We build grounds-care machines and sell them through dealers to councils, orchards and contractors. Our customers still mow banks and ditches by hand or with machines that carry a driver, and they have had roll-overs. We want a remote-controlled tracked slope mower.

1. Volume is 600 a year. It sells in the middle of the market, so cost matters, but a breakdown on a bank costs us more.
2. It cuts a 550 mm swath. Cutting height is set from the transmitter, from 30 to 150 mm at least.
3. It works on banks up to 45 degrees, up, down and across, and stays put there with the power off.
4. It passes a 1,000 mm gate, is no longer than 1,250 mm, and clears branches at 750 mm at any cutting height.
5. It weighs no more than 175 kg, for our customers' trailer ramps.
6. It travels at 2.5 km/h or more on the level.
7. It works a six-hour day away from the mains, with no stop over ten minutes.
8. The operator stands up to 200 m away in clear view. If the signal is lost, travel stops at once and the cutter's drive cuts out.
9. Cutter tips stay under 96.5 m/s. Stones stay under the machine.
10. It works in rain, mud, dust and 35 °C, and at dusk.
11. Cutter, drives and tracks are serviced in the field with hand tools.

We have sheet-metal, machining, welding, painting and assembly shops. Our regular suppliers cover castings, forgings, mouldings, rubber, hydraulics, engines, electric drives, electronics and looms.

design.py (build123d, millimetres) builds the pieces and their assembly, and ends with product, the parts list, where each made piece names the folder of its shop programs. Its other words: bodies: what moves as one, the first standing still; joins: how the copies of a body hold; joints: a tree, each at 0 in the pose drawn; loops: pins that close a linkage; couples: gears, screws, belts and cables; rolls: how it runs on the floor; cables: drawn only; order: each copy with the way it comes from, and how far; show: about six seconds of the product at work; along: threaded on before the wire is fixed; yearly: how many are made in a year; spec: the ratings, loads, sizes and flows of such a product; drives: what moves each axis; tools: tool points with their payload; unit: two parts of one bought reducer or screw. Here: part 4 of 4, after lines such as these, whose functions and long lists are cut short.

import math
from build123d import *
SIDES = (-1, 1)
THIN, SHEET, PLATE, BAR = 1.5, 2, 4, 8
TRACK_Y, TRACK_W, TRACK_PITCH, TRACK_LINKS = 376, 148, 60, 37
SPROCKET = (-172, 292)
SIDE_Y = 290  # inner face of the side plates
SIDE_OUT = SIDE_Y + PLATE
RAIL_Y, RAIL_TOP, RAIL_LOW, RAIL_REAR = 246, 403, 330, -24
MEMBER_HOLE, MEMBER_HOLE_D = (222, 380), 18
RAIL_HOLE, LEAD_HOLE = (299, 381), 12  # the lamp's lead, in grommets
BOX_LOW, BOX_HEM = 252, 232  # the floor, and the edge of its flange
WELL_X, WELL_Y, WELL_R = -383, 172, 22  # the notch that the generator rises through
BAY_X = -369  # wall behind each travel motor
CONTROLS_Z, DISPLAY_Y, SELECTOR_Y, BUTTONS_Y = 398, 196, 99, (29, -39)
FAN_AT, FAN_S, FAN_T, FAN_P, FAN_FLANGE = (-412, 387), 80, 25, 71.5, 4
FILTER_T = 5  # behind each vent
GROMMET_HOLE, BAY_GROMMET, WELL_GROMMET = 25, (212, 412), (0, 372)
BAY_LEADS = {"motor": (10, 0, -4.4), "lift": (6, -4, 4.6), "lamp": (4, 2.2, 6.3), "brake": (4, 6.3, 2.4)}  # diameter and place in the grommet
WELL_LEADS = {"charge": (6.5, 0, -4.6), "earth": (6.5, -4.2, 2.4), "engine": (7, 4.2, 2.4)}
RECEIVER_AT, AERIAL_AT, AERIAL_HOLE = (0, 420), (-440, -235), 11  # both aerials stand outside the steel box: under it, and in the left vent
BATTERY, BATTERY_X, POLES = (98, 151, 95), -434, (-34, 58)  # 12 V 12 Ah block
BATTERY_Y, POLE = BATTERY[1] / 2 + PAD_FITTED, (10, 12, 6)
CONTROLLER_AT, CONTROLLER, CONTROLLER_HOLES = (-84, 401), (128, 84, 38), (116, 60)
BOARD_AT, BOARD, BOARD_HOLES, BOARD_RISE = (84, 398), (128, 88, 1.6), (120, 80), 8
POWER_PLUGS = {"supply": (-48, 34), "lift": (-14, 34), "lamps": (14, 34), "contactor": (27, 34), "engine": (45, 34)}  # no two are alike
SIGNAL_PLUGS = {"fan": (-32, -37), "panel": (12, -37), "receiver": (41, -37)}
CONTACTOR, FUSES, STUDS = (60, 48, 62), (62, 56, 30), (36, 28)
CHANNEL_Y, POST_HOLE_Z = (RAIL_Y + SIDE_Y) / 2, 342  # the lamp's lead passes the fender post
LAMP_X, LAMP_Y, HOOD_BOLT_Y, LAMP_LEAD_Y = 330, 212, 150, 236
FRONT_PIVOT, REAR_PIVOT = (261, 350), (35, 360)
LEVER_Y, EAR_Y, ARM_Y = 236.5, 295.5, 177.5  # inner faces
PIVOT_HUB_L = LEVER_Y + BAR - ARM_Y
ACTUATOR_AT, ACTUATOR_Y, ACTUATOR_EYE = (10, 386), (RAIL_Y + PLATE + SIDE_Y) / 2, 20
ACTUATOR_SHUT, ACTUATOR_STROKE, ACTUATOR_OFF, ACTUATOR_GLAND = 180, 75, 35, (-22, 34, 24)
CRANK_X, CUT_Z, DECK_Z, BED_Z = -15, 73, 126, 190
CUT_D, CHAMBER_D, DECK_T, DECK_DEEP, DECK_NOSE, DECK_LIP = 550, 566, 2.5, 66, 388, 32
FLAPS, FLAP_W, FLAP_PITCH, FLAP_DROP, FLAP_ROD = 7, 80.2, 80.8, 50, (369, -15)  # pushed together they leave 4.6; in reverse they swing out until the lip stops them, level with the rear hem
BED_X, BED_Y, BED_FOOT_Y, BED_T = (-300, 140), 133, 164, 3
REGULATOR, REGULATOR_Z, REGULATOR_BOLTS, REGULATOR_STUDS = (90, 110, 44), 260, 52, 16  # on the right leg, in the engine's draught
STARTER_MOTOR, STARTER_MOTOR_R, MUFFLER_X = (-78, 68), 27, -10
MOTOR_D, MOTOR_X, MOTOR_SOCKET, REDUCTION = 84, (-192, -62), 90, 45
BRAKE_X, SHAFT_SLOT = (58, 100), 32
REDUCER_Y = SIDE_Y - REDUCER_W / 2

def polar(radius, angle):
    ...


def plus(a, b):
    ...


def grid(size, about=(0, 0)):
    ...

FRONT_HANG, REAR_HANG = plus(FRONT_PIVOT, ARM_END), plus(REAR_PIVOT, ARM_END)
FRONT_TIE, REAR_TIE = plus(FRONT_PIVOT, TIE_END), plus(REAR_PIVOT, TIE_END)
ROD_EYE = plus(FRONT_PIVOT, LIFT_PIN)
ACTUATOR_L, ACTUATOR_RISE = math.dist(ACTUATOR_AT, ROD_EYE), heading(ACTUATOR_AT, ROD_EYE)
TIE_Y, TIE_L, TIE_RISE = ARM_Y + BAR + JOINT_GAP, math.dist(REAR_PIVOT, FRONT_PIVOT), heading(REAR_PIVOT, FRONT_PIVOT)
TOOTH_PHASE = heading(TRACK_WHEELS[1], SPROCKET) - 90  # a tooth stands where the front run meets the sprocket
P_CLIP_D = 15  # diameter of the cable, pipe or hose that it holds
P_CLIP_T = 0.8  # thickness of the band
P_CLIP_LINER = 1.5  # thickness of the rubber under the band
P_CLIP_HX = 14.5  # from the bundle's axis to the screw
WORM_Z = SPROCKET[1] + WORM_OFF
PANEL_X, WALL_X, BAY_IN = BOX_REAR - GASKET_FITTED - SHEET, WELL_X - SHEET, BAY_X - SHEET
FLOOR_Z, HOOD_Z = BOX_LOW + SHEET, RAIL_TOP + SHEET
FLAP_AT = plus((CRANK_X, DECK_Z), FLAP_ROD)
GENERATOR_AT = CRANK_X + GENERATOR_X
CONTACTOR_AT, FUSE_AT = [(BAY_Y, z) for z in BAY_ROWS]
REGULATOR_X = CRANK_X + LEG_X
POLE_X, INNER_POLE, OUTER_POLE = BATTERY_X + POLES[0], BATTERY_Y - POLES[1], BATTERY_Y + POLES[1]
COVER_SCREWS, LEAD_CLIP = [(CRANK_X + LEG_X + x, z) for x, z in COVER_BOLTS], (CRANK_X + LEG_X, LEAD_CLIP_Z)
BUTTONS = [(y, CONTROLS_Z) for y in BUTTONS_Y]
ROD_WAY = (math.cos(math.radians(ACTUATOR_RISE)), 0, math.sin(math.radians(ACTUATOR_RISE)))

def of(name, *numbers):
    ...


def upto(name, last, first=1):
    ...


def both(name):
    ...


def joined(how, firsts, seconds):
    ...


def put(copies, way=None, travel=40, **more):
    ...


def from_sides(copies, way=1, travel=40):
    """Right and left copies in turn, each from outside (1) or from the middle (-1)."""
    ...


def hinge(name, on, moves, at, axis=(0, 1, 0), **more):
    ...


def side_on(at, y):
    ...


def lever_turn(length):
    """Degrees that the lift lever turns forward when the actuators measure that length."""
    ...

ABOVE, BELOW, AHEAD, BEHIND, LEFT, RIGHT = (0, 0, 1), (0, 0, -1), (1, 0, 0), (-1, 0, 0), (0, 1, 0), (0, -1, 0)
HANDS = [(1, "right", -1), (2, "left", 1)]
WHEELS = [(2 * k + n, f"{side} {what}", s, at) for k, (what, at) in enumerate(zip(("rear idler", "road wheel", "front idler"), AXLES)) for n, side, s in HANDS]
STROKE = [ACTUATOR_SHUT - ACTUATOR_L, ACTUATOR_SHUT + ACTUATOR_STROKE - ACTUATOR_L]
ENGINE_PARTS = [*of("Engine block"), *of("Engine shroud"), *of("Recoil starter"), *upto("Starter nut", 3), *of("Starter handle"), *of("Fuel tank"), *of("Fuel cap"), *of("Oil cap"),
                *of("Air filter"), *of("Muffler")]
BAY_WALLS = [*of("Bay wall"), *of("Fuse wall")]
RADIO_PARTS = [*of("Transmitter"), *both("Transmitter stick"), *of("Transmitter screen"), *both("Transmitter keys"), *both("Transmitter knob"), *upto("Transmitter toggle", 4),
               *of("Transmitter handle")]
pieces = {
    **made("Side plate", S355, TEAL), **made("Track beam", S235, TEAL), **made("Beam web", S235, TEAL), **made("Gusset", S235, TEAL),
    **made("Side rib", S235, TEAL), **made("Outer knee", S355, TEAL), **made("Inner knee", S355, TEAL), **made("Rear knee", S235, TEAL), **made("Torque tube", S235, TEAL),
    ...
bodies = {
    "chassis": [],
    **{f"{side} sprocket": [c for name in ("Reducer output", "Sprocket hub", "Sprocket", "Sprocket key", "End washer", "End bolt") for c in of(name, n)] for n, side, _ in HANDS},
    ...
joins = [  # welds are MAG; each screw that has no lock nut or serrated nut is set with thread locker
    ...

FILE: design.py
    *joined("press", both("Drive pin"), of("Blade adapter")), *joined("press", both("Tube plug"), of("Lift shaft")),
    *joined("press", upto("Clinch nut M5", 6), of("Box top") * 3 + of("Box floor") * 3),
    *joined("press", upto("Clinch nut M6", 14), of("Box wall") * 2 + of("Battery strap") * 2 + both("Fender post") + of("Engine bed") * 8),
    *joined("press", [*upto("Standoff", 4), *upto("Clinch nut M4", 8)], of("Box wall") * 8 + of("Fuse wall") * 4),
    *joined("snap", [*both("Bay grommet"), *of("Well grommet"), *of("Display")], [*BAY_WALLS, *of("Box wall"), *of("Switch panel")]),
    *joined("snap", [*upto("Rail grommet", 4), *both("Lamp grommet"), *both("Member grommet")], [*both("Fender post"), *both("Inner rail"), *of("Front member") * 4]),
    *joined("snap", both("Drain valve"), of("Box floor")),
    ["Main switch contacts-1", "Main switch-1", "press"],  # its carrier latches on the barrel
    ["Receiver-1", "Box wall-1", "glue"],  # foam tape
    ["Panel gasket-1", "Switch panel-1", "glue"], *joined("glue", both("Battery pad"), of("Battery strap")),
    *joined("clamp", [*both("Battery pad"), *upto("Terminal boot", 4)], both("Battery")),  # the strap squeezes the pads; the boots are stretched on
    ["Transmitter-1", "Generator cover-1", "rests"],
]

joints = [
    *[hinge(f"{side} track", "chassis", f"{side} sprocket", side_on(SPROCKET, s * TRACK_Y)) for _, side, s in HANDS],
    *[hinge(f"{side} motor", "chassis", f"{side} armature", (SPROCKET[0], s * REDUCER_Y, WORM_Z), AHEAD) for _, side, s in HANDS],
    *[hinge(name, "chassis", name, side_on(at, s * TRACK_Y)) for _, name, s, at in WHEELS],
    hinge("lift", "chassis", "lift lever", side_on(FRONT_PIVOT, 0), range=[lever_turn(ACTUATOR_L + end) for end in STROKE]),
    hinge("deck swing", "lift lever", "deck", side_on(FRONT_HANG, 0)),
    *[j for _, side, s in HANDS for j in (
        hinge(f"{side} rear arm", "chassis", f"{side} rear arm", side_on(REAR_PIVOT, s * (ARM_Y + PIVOT_HUB_L / 2))),
        hinge(f"{side} tie rod", "lift lever", f"{side} tie rod", side_on(FRONT_TIE, s * (TIE_Y + 1.5 * BAR))),
        hinge(f"{side} actuator swing", "chassis", f"{side} actuator", side_on(ACTUATOR_AT, s * ACTUATOR_Y)),
        {"name": f"{side} actuator", "type": "slide", "on": f"{side} actuator", "moves": f"{side} actuator rod", "at": side_on(ROD_EYE, s * ACTUATOR_Y), "axis": list(ROD_WAY), "range": STROKE})],
    hinge("blade", "deck", "blade", (CRANK_X, 0, BED_Z), BELOW), hinge("generator", "deck", "generator rotor", (GENERATOR_AT, 0, BED_Z), BELOW),
    *[hinge(f"flap {k + 1}", "deck", f"flap {k + 1}", side_on(FLAP_AT, (k - FLAPS // 2) * FLAP_PITCH), slack=True) for k in range(FLAPS)],
    hinge("fan", "chassis", "fan rotor", side_on(FAN_AT, FILTER_T + FAN_T / 2 - SIDE_Y)),
    hinge("main switch", "chassis", "main switch knob", (PANEL_X, SELECTOR_Y, CONTROLS_Z), BEHIND, range=[-45, 0], holds_by=["Main switch knob-1", "Main switch-1"]),  # turned to release
    *[{"name": name, "type": "slide", "on": "chassis", "moves": name, "at": [PANEL_X, *at], "axis": list(AHEAD), "range": [0, 2.5]} for name, at in zip(("lamp button", "start button"), BUTTONS)],
]


def wheel_steps(n, s):
    out, back = (0, s, 0), (0, -s, 0)
    rings = lambda k: [*of("Bearing outer ring", k), *of("Bearing inner ring", k)]
    return [{"group": f"wheel {n}", "steps": [put(of("Wheel", n)), put(rings(n), out), put(rings(n + 6), out), put(of("Wheel circlip", n), out, 10),
                                             put(of("Axle", n), back, 80), put(of("Axle spacer", n), out, 30)]}, put([f"@wheel {n}"], BELOW, 200)]


def tensioner_steps(n):
    end = (-1 if n % 4 in (1, 2) else 1, 0, 0)
    middle = (-end[0], 0, 0)
    return [{"group": f"tensioner {n}", "steps": [put(of("Tension block", n)), put(of("Tension stud", n), middle, 20), put(of("Tension nut", n), middle, 60)]},
            put([f"@tensioner {n}"], end, 60), put(of("Tension nut", n + 8), middle, 50)]


def group(name, steps, way, travel):
    return [{"group": name, "steps": steps}, put([f"@{name}"], way, travel)]


order = [
    # Chassis weldment
    put(of("Box floor")), put(of("Clinch nut M5", 4, 5, 6), AHEAD, 10),
    *group("box wall", [put(of("Box wall")), put(upto("Clinch nut M4", 4), AHEAD, 10), put(upto("Standoff", 4), AHEAD, 15), *from_sides(both("Clinch nut M6"), 1, 10)], ABOVE, 40),
    put(of("Bay wall"), ABOVE, 240),
    *group("left bay", [put(of("Fuse wall")), put(upto("Clinch nut M4", 8, 5), AHEAD, 10)], ABOVE, 240),
    *group("box top", [put(of("Box top")), put(upto("Clinch nut M5", 3), AHEAD, 10)], ABOVE, 40),
    *from_sides(both("Side plate")), put(both("Panel seat"), BEHIND), put(both("Rear knee"), BELOW),
    *[step for n, side, s in HANDS for step in group(f"{side} torque tube", [put(of("Torque tube", n)), put(of("Inner knee", n), BEHIND)], (0, -s, 0), 40)],
    put(of("Front member"), ABOVE, 90), *from_sides(both("Inner rail"), -1),
    *[step for n, side, _ in HANDS for step in group(f"{side} post", [put(of("Fender post", n)), put(of("Clinch nut M6", n + 4), BELOW, 10)], ABOVE, 120)], put(both("Rail cap"), ABOVE),
    put(of("Front bumper"), AHEAD, 150), put(of("Rear bumper"), ABOVE), *from_sides(both("Bumper cap")),
    *[step for n, side, s in HANDS for step in group(f"{side} beam", [put(of("Track beam", n)), put(of("Beam web", n), BELOW), put(of("Tension lug", n, n + 2), (0, s, 0)),
                                                                     put(of("Tension lug", n + 4, n + 6), (0, -s, 0))], (0, s, 0), 40)],
    put([*upto("Gusset", 4), *both("Outer knee")], ABOVE), *from_sides(upto("Side rib", 4)),
    # Grommets, after the coat
    put([*both("Bay grommet"), *of("Well grommet")], BEHIND, 10), put(both("Rail grommet"), AHEAD, 10), *from_sides(of("Rail grommet", 3, 4), -1, 10), put(both("Lamp grommet"), ABOVE, 10),
    put(both("Member grommet"), AHEAD, 10), put(both("Drain valve"), BELOW, 10),
    # Wheels and travel drives
    *[step for n, _, s, _ in WHEELS for step in wheel_steps(n, s)],
    *from_sides(both("Bolt M10x20"), -1, 25), *from_sides(of("Bolt M10x20", 3, 4)),
    *[step for n in range(1, 9) for step in tensioner_steps(n)], *from_sides(upto("Bolt M10x50", 4), 1, 55), *from_sides(upto("Bolt M10x50", 8, 5), -1, 55),
    *[put([c for name in ("Reducer case", "Reducer output", "Travel motor", "Motor armature", "Travel brake") for c in of(name, n)], path=[[0, -s * 8, 0], [11, 0, -8], [0, -s * 110, 0], [0, 0, -300]]) for n, _, s in HANDS],
    *from_sides(upto("Reducer bolt", 8), 1, 25),
    # Lift
    *group("lift lever", [put(of("Lift shaft")), *from_sides(both("Lift lever"), 1, 80), *from_sides(both("Lift ear")), *from_sides(both("Pivot hub"), -1), *from_sides(both("Tie crank"), -1),
                          *from_sides(both("Pivot bush")), *from_sides(of("Pivot bush", 5, 6), -1), *from_sides(both("Link bush"), -1), *from_sides(both("Tube plug"))], ABOVE, 320),
    *[step for n, side, s in HANDS for step in group(f"{side} rear arm", [put(of("Pivot hub", n + 2)), put(of("Rear arm", n), (0, -s, 0)), put(of("Pivot bush", n + 2), (0, s, 0)),
                                                                         put([*of("Pivot bush", n + 6), *of("Link bush", n + 2)], (0, -s, 0))], (0, -s, 0), 100)],
    *from_sides(upto("Pivot pin", 4), -1, 120), *from_sides(upto("Bolt M10x20", 8, 5)),
    *[step for n, side, s in HANDS for step in group(f"{side} tie rod", [
        put(of("Tie rod", n)), put(of("Tie rod", n + 2), (0, s, 0)), put(of("Link bush", n + 4, n + 6), (0, -s, 0)),
        put(of("Tie bolt", n, n + 2), (0, s, 0)), put(of("Flange nut", n + 12, n + 14), (0, -s, 0), 12)], BELOW, 200)],
    *from_sides(upto("Shoulder screw", 8, 5), 1, 25), *from_sides(upto("Link nut", 8, 5), -1, 15),
    *[step for n, side, s in HANDS for step in (
        {"group": f"{side} actuator", "steps": [put([c for name in ("Actuator housing", "Actuator motor", "Actuator rod") for c in of(name, n)]),
                                                *[put([*of("Eye spacer", n + k), *of("Rod spacer", n + k)], (0, way, 0), 15) for k, way in ((0, -s), (2, s))]]},
        put([f"@{side} actuator"], path=[[0, 0, 8], [-4, 0, 0], [-20, 0, 160]]))],
    *from_sides(both("Actuator bolt"), 1, 70), *from_sides(both("Grip nut"), -1, 25),
    put(both("Actuator guard"), (-1, 0, 0.6), 90), *from_sides(both("Rod bolt"), 1, 85), *from_sides(both("Lock nut"), -1),
    # Deck with its power unit
    *group("deck", [
        put(of("Deck top")), put(of("Deck wall"), BELOW, 80), put([*both("Front hanger"), *both("Rear hanger")], ABOVE),
        *group("flaps", [put(of("Flap rod")), *[put(of("Flap", k), (0, 1, 0), CHAMBER_D) for k in range(1, FLAPS + 1)]], BELOW, 70), *from_sides(both("Flap screw")),
        *group("power unit", [
            put(of("Engine bed")), *from_sides(upto("Clinch nut M6", 10, 7), -1, 10), put(upto("Clinch nut M6", 14, 11), BELOW, 10),
            put(of("Belt guard", 2), AHEAD, 60), put(of("Bolt M6x10", 9, 10), ABOVE, 15), put([*ENGINE_PARTS, *of("Crankshaft")], ABOVE, 100), put(upto("Engine bolt", 3), BELOW, 90),
            put([*of("Generator"), *of("Generator rotor")], ABOVE, 60), put(upto("Engine bolt", 7, 4), ABOVE, 25), put(upto("Flange nut", 12, 9), BELOW, 12),
            put([*both("Crank key"), *of("Generator key")], AHEAD, 10), put(of("Engine pulley"), BELOW, 80), put(of("Generator pulley"), BELOW),
            put(of("End washer", 3), BELOW), put(of("End bolt", 3), BELOW), put(of("Belt"), in_place="wound")], ABOVE, 60),
        put(upto("Bolt M8x16", 6), BELOW), put(upto("Flange nut", 6), ABOVE, 12), put(of("Belt guard", 1), BEHIND, 60), put(of("Bolt M6x10", 7, 8), ABOVE, 15),
        *group("cover", [put(of("Generator cover")), put(both("Cover leg"), BELOW), put(of("Regulator"), LEFT), put(both("Regulator bolt"), RIGHT, 15),
                         put([*of("Lead clip"), *of("Lead clip liner")], RIGHT, 25), put(of("Clip screw"), LEFT, 15), put(of("Clip nut"), RIGHT, 15)], ABOVE, 280),
        *[put(of("Bolt M6x10", n, n + 2), path=[[0, s * 24, 0], [0, 0, 300]]) for n, _, s in HANDS]], BELOW, 450),
    *from_sides(upto("Shoulder screw", 4), 1, 25), *from_sides(upto("Link nut", 4), -1, 10),
    # Sprockets and tracks
    put(both("Sprocket key"), (math.cos(math.radians(TOOTH_PHASE)), 0, math.sin(math.radians(TOOTH_PHASE))), 10),
    *[step for n, side, s in HANDS for step in group(f"{side} sprocket", [put(of("Sprocket hub", n)), put(of("Sprocket", n), (0, s, 0))], (0, s, 0), 60)],
    *from_sides(both("End washer")), *from_sides(both("End bolt")), put(both("Track"), in_place="wound"),
    # Control box
    put(of("Aerial", 1), BELOW, 15), put(of("Aerial nut", 1), ABOVE, 15), put(of("Aerial", 2), LEFT, 15), put(of("Aerial nut", 2), RIGHT, 15),
    *[put(of("Vent filter", n), path=[[0, -s * 15, 0], [-140, 0, 0]]) for n, _, s in HANDS], put([*of("Fan"), *of("Fan rotor")], path=[[0, 10, 0], [-140, 0, 0]]),
    put(upto("Fan screw", 4), RIGHT, 45), put(upto("Fan nut", 4), LEFT, 10), put(upto("Filter screw", 4), LEFT, 20), put(upto("Fan nut", 8, 5), RIGHT, 10),
    put([*of("Contactor"), *of("Main fuse")], BEHIND, 140), put([*of("Motor controller"), *of("Relay board")], BEHIND, 130),
    put([*upto("Unit screw", 8), *upto("Board screw", 4)], BEHIND, 15), put(of("Receiver"), BEHIND, 120),
    *group("batteries", [
        put(of("Battery strap")), put(of("Clinch nut M6", 3, 4), ABOVE, 10), *[put([pad], BELOW, 110) for pad in both("Battery pad")],
        *[step for n, side, _ in HANDS for step in group(f"{side} battery", [put(of("Battery", n)), put(of("Terminal boot", n, n + 2), ABOVE, 15)], BELOW, 110)]], BEHIND, 130),
    put(of("Bolt M6x10", 5, 6), BELOW, 15),
    *group("switch panel", [
        put(of("Switch panel")), put([*of("Main switch"), *of("Main switch knob")], BEHIND), put(of("Main switch nut"), AHEAD), put(of("Main switch contacts"), AHEAD),
        put([*both("Button body"), *both("Button")], BEHIND), put(both("Button nut"), AHEAD), put(of("Display"), BEHIND), put(of("Panel gasket"), AHEAD, 60)], BEHIND, 60),
    put(upto("Panel screw", 6), BEHIND, 15),
    # Lamps, fenders and blade
    *group("lamp hoods", [put(of("Lamp hoods")), put(both("Hood cheek"), ABOVE)], ABOVE, 100),
    put(of("Bolt M8x16", 7, 8), BELOW, 20), put(of("Flange nut", 7, 8), path=[[0, 0, 13], [-50, 0, 0]]),
    put([*both("Lamp"), *both("Lamp lens")], path=[[-43, 0, 0], [0, 0, 120]]), put(of("Bolt M8x16", 9, 10), BELOW, 20),
    *[step for side in ("Right", "Left") for step in group(f"{side} fender", [put(of(f"{side} fender")), put(of(f"{side} skirt"), BELOW)], ABOVE, 100)],
    put(both("Fender washer"), ABOVE), put(both("Fender screw"), ABOVE), *from_sides(of("Fender washer", 3, 4), -1, 15), *from_sides(of("Fender screw", 3, 4), -1, 15),
    *group("blade adapter", [put(of("Blade adapter")), put(both("Drive pin"), BELOW)], BELOW, 90),
    put(of("Blade"), BELOW), put(of("Blade washer"), BELOW), put(of("Blade bolt"), BELOW, 65), put(RADIO_PARTS, ABOVE, 100),
]


def lead(d, finish, *corners):
    """A cable through corners (x, y, z), or (x, y, z, body) off the chassis; each is rounded to 3.3 diameters."""
    points, bodies = [Vector(*c[:3]) for c in corners], [c[3] if c[3:] else "chassis" for c in corners]
    ways = [(b - a).normalized() for a, b in zip(points, points[1:])]
    through = []
    for point, body, came, goes in zip(points, bodies, ways[:1] + ways, ways + ways[-1:]):
        back = 3.3 * d * math.tan(math.radians(came.get_angle(goes) / 2))
        through += [[body, list(point + way * step), list(way)] for way, step in ([(came, -back), (goes, back)] if back > 0.1 else [(goes, 0)])]
    return {"d": d, "finish": finish, "through": through}


def plug(name, aside, *lanes):
    """From the pole that lies so far aside in a plug of the relay board, straight back to each lane x."""
    across, up = {**POWER_PLUGS, **SIGNAL_PLUGS}[name]
    return [(x, BOARD_AT[0] - across + aside, BOARD_AT[1] + up) for x in (WALL_X - BOARD_RISE - BOARD[2], *lanes)]


def through_bay(s, name, lane):
    _, aside, up = BAY_LEADS[name]
    return [(x, s * (BAY_GROMMET[0] + aside), BAY_GROMMET[1] + up) for x in (lane, BAY_X + 22)]


def to_deck(name, lane, high):
    """From the lane x through the box wall's grommet, sideways in a loop that stays well above the bed, and through the clip to the engine."""
    _, aside, up = WELL_LEADS[name]
    clip = BED_Y - P_CLIP_T - P_CLIP_LINER - P_CLIP_D / 2, LEAD_CLIP[1] - P_CLIP_HX
    middle = [Vector(p) for p in ((lane, *WELL_GROMMET), (WELL_X + 31, *WELL_GROMMET), (LEAD_CLIP[0] - 66, clip[0], 272), (LEAD_CLIP[0] - 32, *clip), (LEAD_CLIP[0] + 40, *clip))]
    ways, off = [(b - a).normalized() for a, b in zip(middle, middle[1:])], Vector(0, aside, up)
    corners = [middle[0] + off]
    for corner, came, goes in zip(middle[1:], ways, ways[1:] + ways[-1:]):  # each lead keeps its place in the bundle
        mitre = (came + goes).normalized()
        corners.append(corner + off - came * (off.dot(mitre) / came.dot(mitre)))
        off = (off - mitre * (2 * off.dot(mitre))) * 0.94
    return [*map(tuple, corners[:2]), *[(*p, "deck") for p in (*corners[2:], (STARTER_X - 36, STARTER_Y + 8, high), (STARTER_X, STARTER_Y, high))]]


def on_the_deck(d, finish, *corners):
    return lead(d, finish, *[(*p, "deck") for p in corners])


def actuator_gland(s, out=0):
    across, up, along = ACTUATOR_GLAND
    x, z = plus(plus(ACTUATOR_AT, polar(along, ACTUATOR_RISE)), polar(up, ACTUATOR_RISE + 90))
    return x, s * ACTUATOR_Y + across - out, z, "right actuator" if s < 0 else "left actuator"


RED, DARK, PALE = "red rubber", "black rubber", "grey rubber"
POLE_END, POLE_Z = OUTER_POLE + POLE[1] / 2, FLOOR_Z + BATTERY[2] + 4.5
TERMINAL_X, TERMINAL_Z = WALL_X - CONTROLLER[2] - 6, CONTROLLER_AT[1] + 12 - CONTROLLER[1] / 2
B_PLUS, B_MINUS, LEFT_MOTOR, RIGHT_MOTOR = [CONTROLLER_AT[0] + y for y in (40, 24, 0, -32)]
FUSE_X, CONTACTOR_X = [BAY_IN - size[2] - 8 for size in (FUSES, CONTACTOR)]
ENGINE_FUSE, BATTERY_STUD, DRIVE_FUSE, CONTROL_FUSE = grid(STUDS, FUSE_AT)
MAIN_OUT, COIL, MAIN_IN, _ = grid(STUDS, CONTACTOR_AT)
SOCKET_X, SOCKET_Z = SPROCKET[0] + MOTOR_X[0] + MOTOR_SOCKET, WORM_Z + MOTOR_D / 2 + 6
STARTER_X, STARTER_Y = CRANK_X + STARTER_MOTOR[0] - STARTER_MOTOR_R, STARTER_MOTOR[1]
STARTER_POST, ENGINE_EARTH, ENGINE_PLUG = 300, 320, 338
BRAKE_AT, GENERATOR_SOCKET = SPROCKET[0] + sum(BRAKE_X) / 2, BED_Z + 160
REGULATOR_TOP = [(REGULATOR_X + k * REGULATOR_STUDS, 10 - BED_Y, REGULATOR_Z + REGULATOR[1] / 2 + 8) for k in (2, 1, 0, -1, -2)]  # three phases, plus, minus
RECEIVER_X, RECEIVER_Z = WALL_X - 8, RECEIVER_AT[1] + 17
SWITCH_X, POWER_BLOCK, IGNITION_BLOCK = PANEL_X + 43, SELECTOR_Y + 10, SELECTOR_Y - 10

# Rails: 24 V from two 12 Ah batteries, in 16 mm2 to the common stud of the fuse block; each rail leaves it through a fuse of its own. Power leads are silicone.
#   Drive, 52 A on 45 degrees and 90 A at the controller's limit: 100 A fuse, 150 A contactor, motor controller, 16 mm2.
#   Engine, 80 A fuse, 10 mm2 out and back: the starter draws 40 A through it, and the regulator charges through it at 28 V, up to 55 A.
#   Generator: three phases of 45 A, 10 mm2 each, to the regulator beside it, which loses 35 W.
#   Control, 10 A, 1.5 mm2: 15 A fuse, main switch, the relay board's own fuse.  5 V, 0.1 A: the board's step-down converter, for receiver and processor.
# Travel motors, 26 A each and 45 at the limit: the controller's two H-bridges, 2 x 6 mm2. The board passes the receiver's pulses on, ramped. They have no encoder.
# Travel brakes, 0.8 A each: the controller's brake outputs open them while a stick is off centre; the same lead brings back the motor's thermal switch.
# Run relay K1 feeds the contactor's coil, 0.4 A, the engine's fuel valve, 0.3 A, and relays K2 to K5.  Lamps, 0.4 A each: K4.  Starter solenoid, 2 A: K5.
# Lift actuators, 2.5 A each: K2 and K3 reverse both, 2 x 1 mm2; their end switches are inside, and the left one's potentiometer gives the cutting height.
# Fan, 0.1 A, and voltmeter: on the control rail; the air leaves by the vent in the other side plate.  Lamp and start buttons: inputs of the processor.
# Stop: the transmitter's stop switch, a lost signal or the main switch, a latching mushroom button, drops K1 and K6: drives and lift are cut, the brakes close, the ignition is earthed and the fuel shut.
#   K1 closes again only once both sticks are centred, and K6 only when the engine is started anew, so that it can't catch again while the blade runs down.
#   A broken lead or a loose plug shuts the fuel too, and the main switch's make contact earths the ignition by itself when the button is struck.
# Tilt sensor on the board: over 30 degrees the deck is held at a cut of 70 or lower, where the mower stands to 55, until a tilt test bears out 51 at the highest cut; over 45 it climbs no further, and over 50 it stops as above.
cables = [
    # Drive rail
    lead(8, RED, *[(POLE_X, s * (INNER_POLE - POLE[1] / 2), POLE_Z) for s in SIDES]),
    lead(8, RED, (POLE_X, POLE_END, POLE_Z), (POLE_X, 165, POLE_Z), (POLE_X, *BATTERY_STUD), (FUSE_X, *BATTERY_STUD)),
    lead(8, RED, (FUSE_X, *DRIVE_FUSE), (-470, *DRIVE_FUSE), (-470, *MAIN_IN), (CONTACTOR_X, *MAIN_IN)),
    lead(8, RED, (CONTACTOR_X, *MAIN_OUT), (-475, *MAIN_OUT), (-454, 176, TERMINAL_Z), (-456, B_PLUS, TERMINAL_Z), (TERMINAL_X, B_PLUS, TERMINAL_Z)),
    lead(8, DARK, (POLE_X, -POLE_END, POLE_Z), (POLE_X, -179, POLE_Z), (-484, -179, 422), (-482, B_MINUS, TERMINAL_Z), (TERMINAL_X, B_MINUS, TERMINAL_Z)),
    # Travel motors and their brakes
    *[lead(10, DARK, (TERMINAL_X, y, TERMINAL_Z), (-463, y, TERMINAL_Z), *over, *through_bay(s, "motor", lane), (SOCKET_X - 16, s * REDUCER_Y, SOCKET_Z), (SOCKET_X, s * REDUCER_Y, SOCKET_Z))
      for s, y, over, lane in ((-1, RIGHT_MOTOR, [], -463), (1, LEFT_MOTOR, [(-463, LEFT_MOTOR, 458), (-463, BAY_GROMMET[0], 458)], -420))],
    *[lead(4, DARK, (TERMINAL_X, y, CONTROLLER_AT[1]), (-444, y, CONTROLLER_AT[1]), (-444, y, high), (-444, s * 236, high), *through_bay(s, "brake", -402),
           (-300, s * 266, 424), (BRAKE_AT, s * REDUCER_Y, 418), (BRAKE_AT, s * REDUCER_Y, SOCKET_Z - 1))
      for s, y, high in ((-1, CONTROLLER_AT[0] + 24, 462), (1, CONTROLLER_AT[0] + 40, 464))],
    # Generator and engine
    *[on_the_deck(6.5, DARK, (x, y, z), (x, y, GENERATOR_SOCKET), (GENERATOR_AT + aside, -50, GENERATOR_SOCKET), (GENERATOR_AT + aside, -20, GENERATOR_SOCKET))
      for (x, y, z), aside in zip(REGULATOR_TOP, (10, 0, -10))],
    *[on_the_deck(6.5, finish, (x, y, z), (x, y, 372), (x, lane, 372), (STARTER_X - 62, lane, 372), (STARTER_X - 62, lane, post), (STARTER_X, STARTER_Y, post))
      for (x, y, z), finish, lane, post in zip(REGULATOR_TOP[3:], (RED, DARK), (66, 76), (STARTER_POST - 7, ENGINE_EARTH - 7))],
    lead(6.5, RED, (FUSE_X, *ENGINE_FUSE), (-432, *ENGINE_FUSE), (-432, 184, 366), *to_deck("charge", -428, STARTER_POST)),
    lead(6.5, DARK, (TERMINAL_X + 2, B_MINUS + 4, TERMINAL_Z + 5.5), (-428, -46, 384), *to_deck("earth", -428, ENGINE_EARTH)),
    lead(7, DARK, *plug("engine", 0, -425), *to_deck("engine", -425, ENGINE_PLUG)),
    # Lift and lamps
    lead(6, DARK, *plug("lift", -10, -434), (-434, 60, 455), (-434, -165, 455), *through_bay(-1, "lift", -424), (-130, -214, 420), (-14, -224, 420), (-22, -248, 480), (-18, -313, 478),
         actuator_gland(-1, 22), actuator_gland(-1)),
    lead(6, DARK, *plug("lift", 10, -420), (-420, 160, 446), *through_bay(1, "lift", -410), (-130, 214, 420), (-14, 224, 420), actuator_gland(1, 23), actuator_gland(1)),
    *[lead(4, DARK, *plug("lamps", 2 * s, lane), (lane, over, high), (lane, s * 175, high), *through_bay(s, "lamp", -412), (-130, s * 228, 426), (-52, s * CHANNEL_Y, 420),
           (-52, s * CHANNEL_Y, POST_HOLE_Z), (195, s * CHANNEL_Y, POST_HOLE_Z), (240, s * CHANNEL_Y, RAIL_HOLE[1]), (RAIL_HOLE[0], s * CHANNEL_Y, RAIL_HOLE[1]),
           (RAIL_HOLE[0], s * MEMBER_HOLE[0], MEMBER_HOLE[1]), (LAMP_X, s * MEMBER_HOLE[0], MEMBER_HOLE[1]), (LAMP_X, s * LAMP_LEAD_Y, RAIL_TOP - 9), (LAMP_X, s * LAMP_LEAD_Y, HOOD_Z + 8))
      for s, lane, over, high in ((-1, -424, 50, 450), (1, -426, 90, 454))],
    # Controls; each lead to the switch panel has a bight, so that the panel comes off far enough to unplug it
    lead(3, RED, (FUSE_X, *CONTROL_FUSE), (-442, *CONTROL_FUSE), (-444, 262, 391), (-444, POWER_BLOCK, 383), (SWITCH_X, POWER_BLOCK, 383)),
    lead(3, RED, (SWITCH_X, POWER_BLOCK, 413), (-446, POWER_BLOCK, 413), (-446, 180, 411), (-440, 180, 432), *plug("supply", 3.8, -440)[::-1]),
    lead(3, DARK, (TERMINAL_X + 2, B_MINUS - 3, TERMINAL_Z + 5.5), (-429, -68, 388), (-452, -76, 408), (-452, 0, 440), (-452, 129, 440), *plug("supply", -3.8, -436)[::-1]),
    lead(4, DARK, (SWITCH_X, IGNITION_BLOCK, 413), (-444, IGNITION_BLOCK, 413), (-444, -10, 404), (-440, -10, 434), *plug("engine", -6, -440)[::-1]),
    lead(3, DARK, *plug("contactor", 0, -440), (-440, 75, 448), (-440, 185, 448), (-480, 195, 436), (-480, 232, 420), (-480, 232, COIL[1]), (-458, *COIL), (CONTACTOR_X, *COIL)),
    lead(3, DARK, *plug("panel", 4, -414), (-414, 150, 388), (-450, 170, 396), (-450, 270, 402), (-464, 270, 378), (-464, DISPLAY_Y, CONTROLS_Z), (PANEL_X + 20, DISPLAY_Y, CONTROLS_Z)),
    lead(3, DARK, *plug("fan", 0, -416), (-416, 100, 400), (-448, 60, 424), (-450, -235, 440), (FAN_AT[0] - 14, -240, 425), (FAN_AT[0] - 14, FILTER_T + FAN_T - SIDE_Y, 425)),
    *[lead(3, DARK, *plug("panel", aside, -413), (-413, turn, 388), (-436, turn - 14, low), (-438, far, low), (-452, far, low + 26), (-452, y, CONTROLS_Z), (PANEL_X + 37, y, CONTROLS_Z))
      for aside, y, turn, far, low in ((0, BUTTONS_Y[0], 70, -20, 398), (-4, BUTTONS_Y[1], 56, -110, 390))],
    # Radio
    lead(4, PALE, *plug("receiver", 3, -414), (-414, 34, 404), (-412, 7, RECEIVER_Z), (RECEIVER_X, 7, RECEIVER_Z)),

    lead(3, PALE, *plug("receiver", -3, -420), (-420, 24, 414), (-436, -20, 416), (-442, CONTROLLER_AT[0] + 32, CONTROLLER_AT[1] + 25), (TERMINAL_X, CONTROLLER_AT[0] + 32, CONTROLLER_AT[1] + 25)),
    *[lead(2, PALE, (WALL_X - 14, 6 * s, RECEIVER_AT[1]), (-476, 6 * s, 423), *way) for s, way in (
        (-1, [(-476, AERIAL_AT[1], 430), (*AERIAL_AT, 390), (*AERIAL_AT, BOX_LOW + 13)]),
        (1, [(-476, 255, 428), (FAN_AT[0], 255, FAN_AT[1]), (FAN_AT[0], SIDE_OUT - 13, FAN_AT[1])]))],
]

product = {
    "name": "Remote-controlled tracked slope mower H-550",
    "yearly": 600,
    "pieces": pieces, "bodies": bodies, "joins": joins, "joints": joints,
    "loops": [{"between": [f"{side} {first}", second.format(side)], "at": side_on(at, s * y), "axis": [0, 1, 0]} for _, side, s in HANDS for first, second, at, y in (
        ("actuator rod", "lift lever", ROD_EYE, ACTUATOR_Y), ("tie rod", "{} rear arm", REAR_TIE, TIE_Y + BAR / 2), ("rear arm", "deck", REAR_HANG, ARM_Y + BAR / 2))],
    "couples": [
        *[{"follows": f"{side} motor", "drive": f"{side} track", "ratio": REDUCTION, "between": [f"Motor armature-{n}", f"Reducer output-{n}"], "unit": True} for n, side, _ in HANDS],
        *[{"follows": name, "drive": name.split()[0] + " track", "between": [f"Wheel-{n}", f"Sprocket-{2 - n % 2}"], "belt": f"Track-{2 - n % 2}"} for n, name, _, _ in WHEELS],
        {"follows": "generator", "drive": "blade", "between": ["Generator pulley-1", "Engine pulley-1"], "belt": "Belt-1"}],
    "drives": [
        # 500 W at 3000 rpm are 1.6 N m and 26 A, through 45:1 at 73 % 52 N m, which is what 45 degrees ask; the controller's 45 A give 90
        # On the level the motors run at 4100 rpm on 28 V: 3 km/h. 45 degrees ask 1 N m of the brake
        *[{"joint": f"{side} track", "by": [f"Travel motor-{n}", f"Motor armature-{n}"], "rated": 52, "peak": 90, "speed": 550, "brake": True} for n, side, _ in HANDS],
        *[{"joint": f"{side} actuator", "by": [f"Actuator housing-{n}", f"Actuator rod-{n}"], "rated": 1500, "peak": 1500, "speed": 6, "brake": True} for n, side, _ in HANDS],  # the screw locks itself
        {"joint": "blade", "by": ["Engine block-1", "Crankshaft-1"], "rated": 13, "peak": 14, "speed": 19200},  # governed to 3200 rpm: 92 m/s at the tips
        {"joint": "fan", "by": ["Fan-1", "Fan rotor-1"], "rated": 0.004, "peak": 0.006, "speed": 18000}],
    "rolls": {"along": list(AHEAD), "wheels": [[name, f"Wheel-{n}"] for n, name, _, _ in WHEELS], "driven_by": "right road wheel"},  # the wheels run on the tracks, and both sprockets drive
    "tools": [{"on": "Blade-1", "at": [CRANK_X, 0, CUT_Z], "payload_kg": 0}],
    "cables": cables, "order": order,
    "show": [{"move": {"right actuator": STROKE[1], "blade": 720}, "seconds": 1.5}, {"move": {"right track": 360, "left track": 360, "blade": 1800}, "seconds": 2, "steady": True},
             {"move": {"right actuator": STROKE[0], "blade": 2520}, "seconds": 1.5}, {"move": {"right track": 0, "left track": 0, "blade": 3240}, "seconds": 1.5, "steady": True}],
    "spec": {"size": [None, 900, None], "grams": 162000, "volts": 24},
}
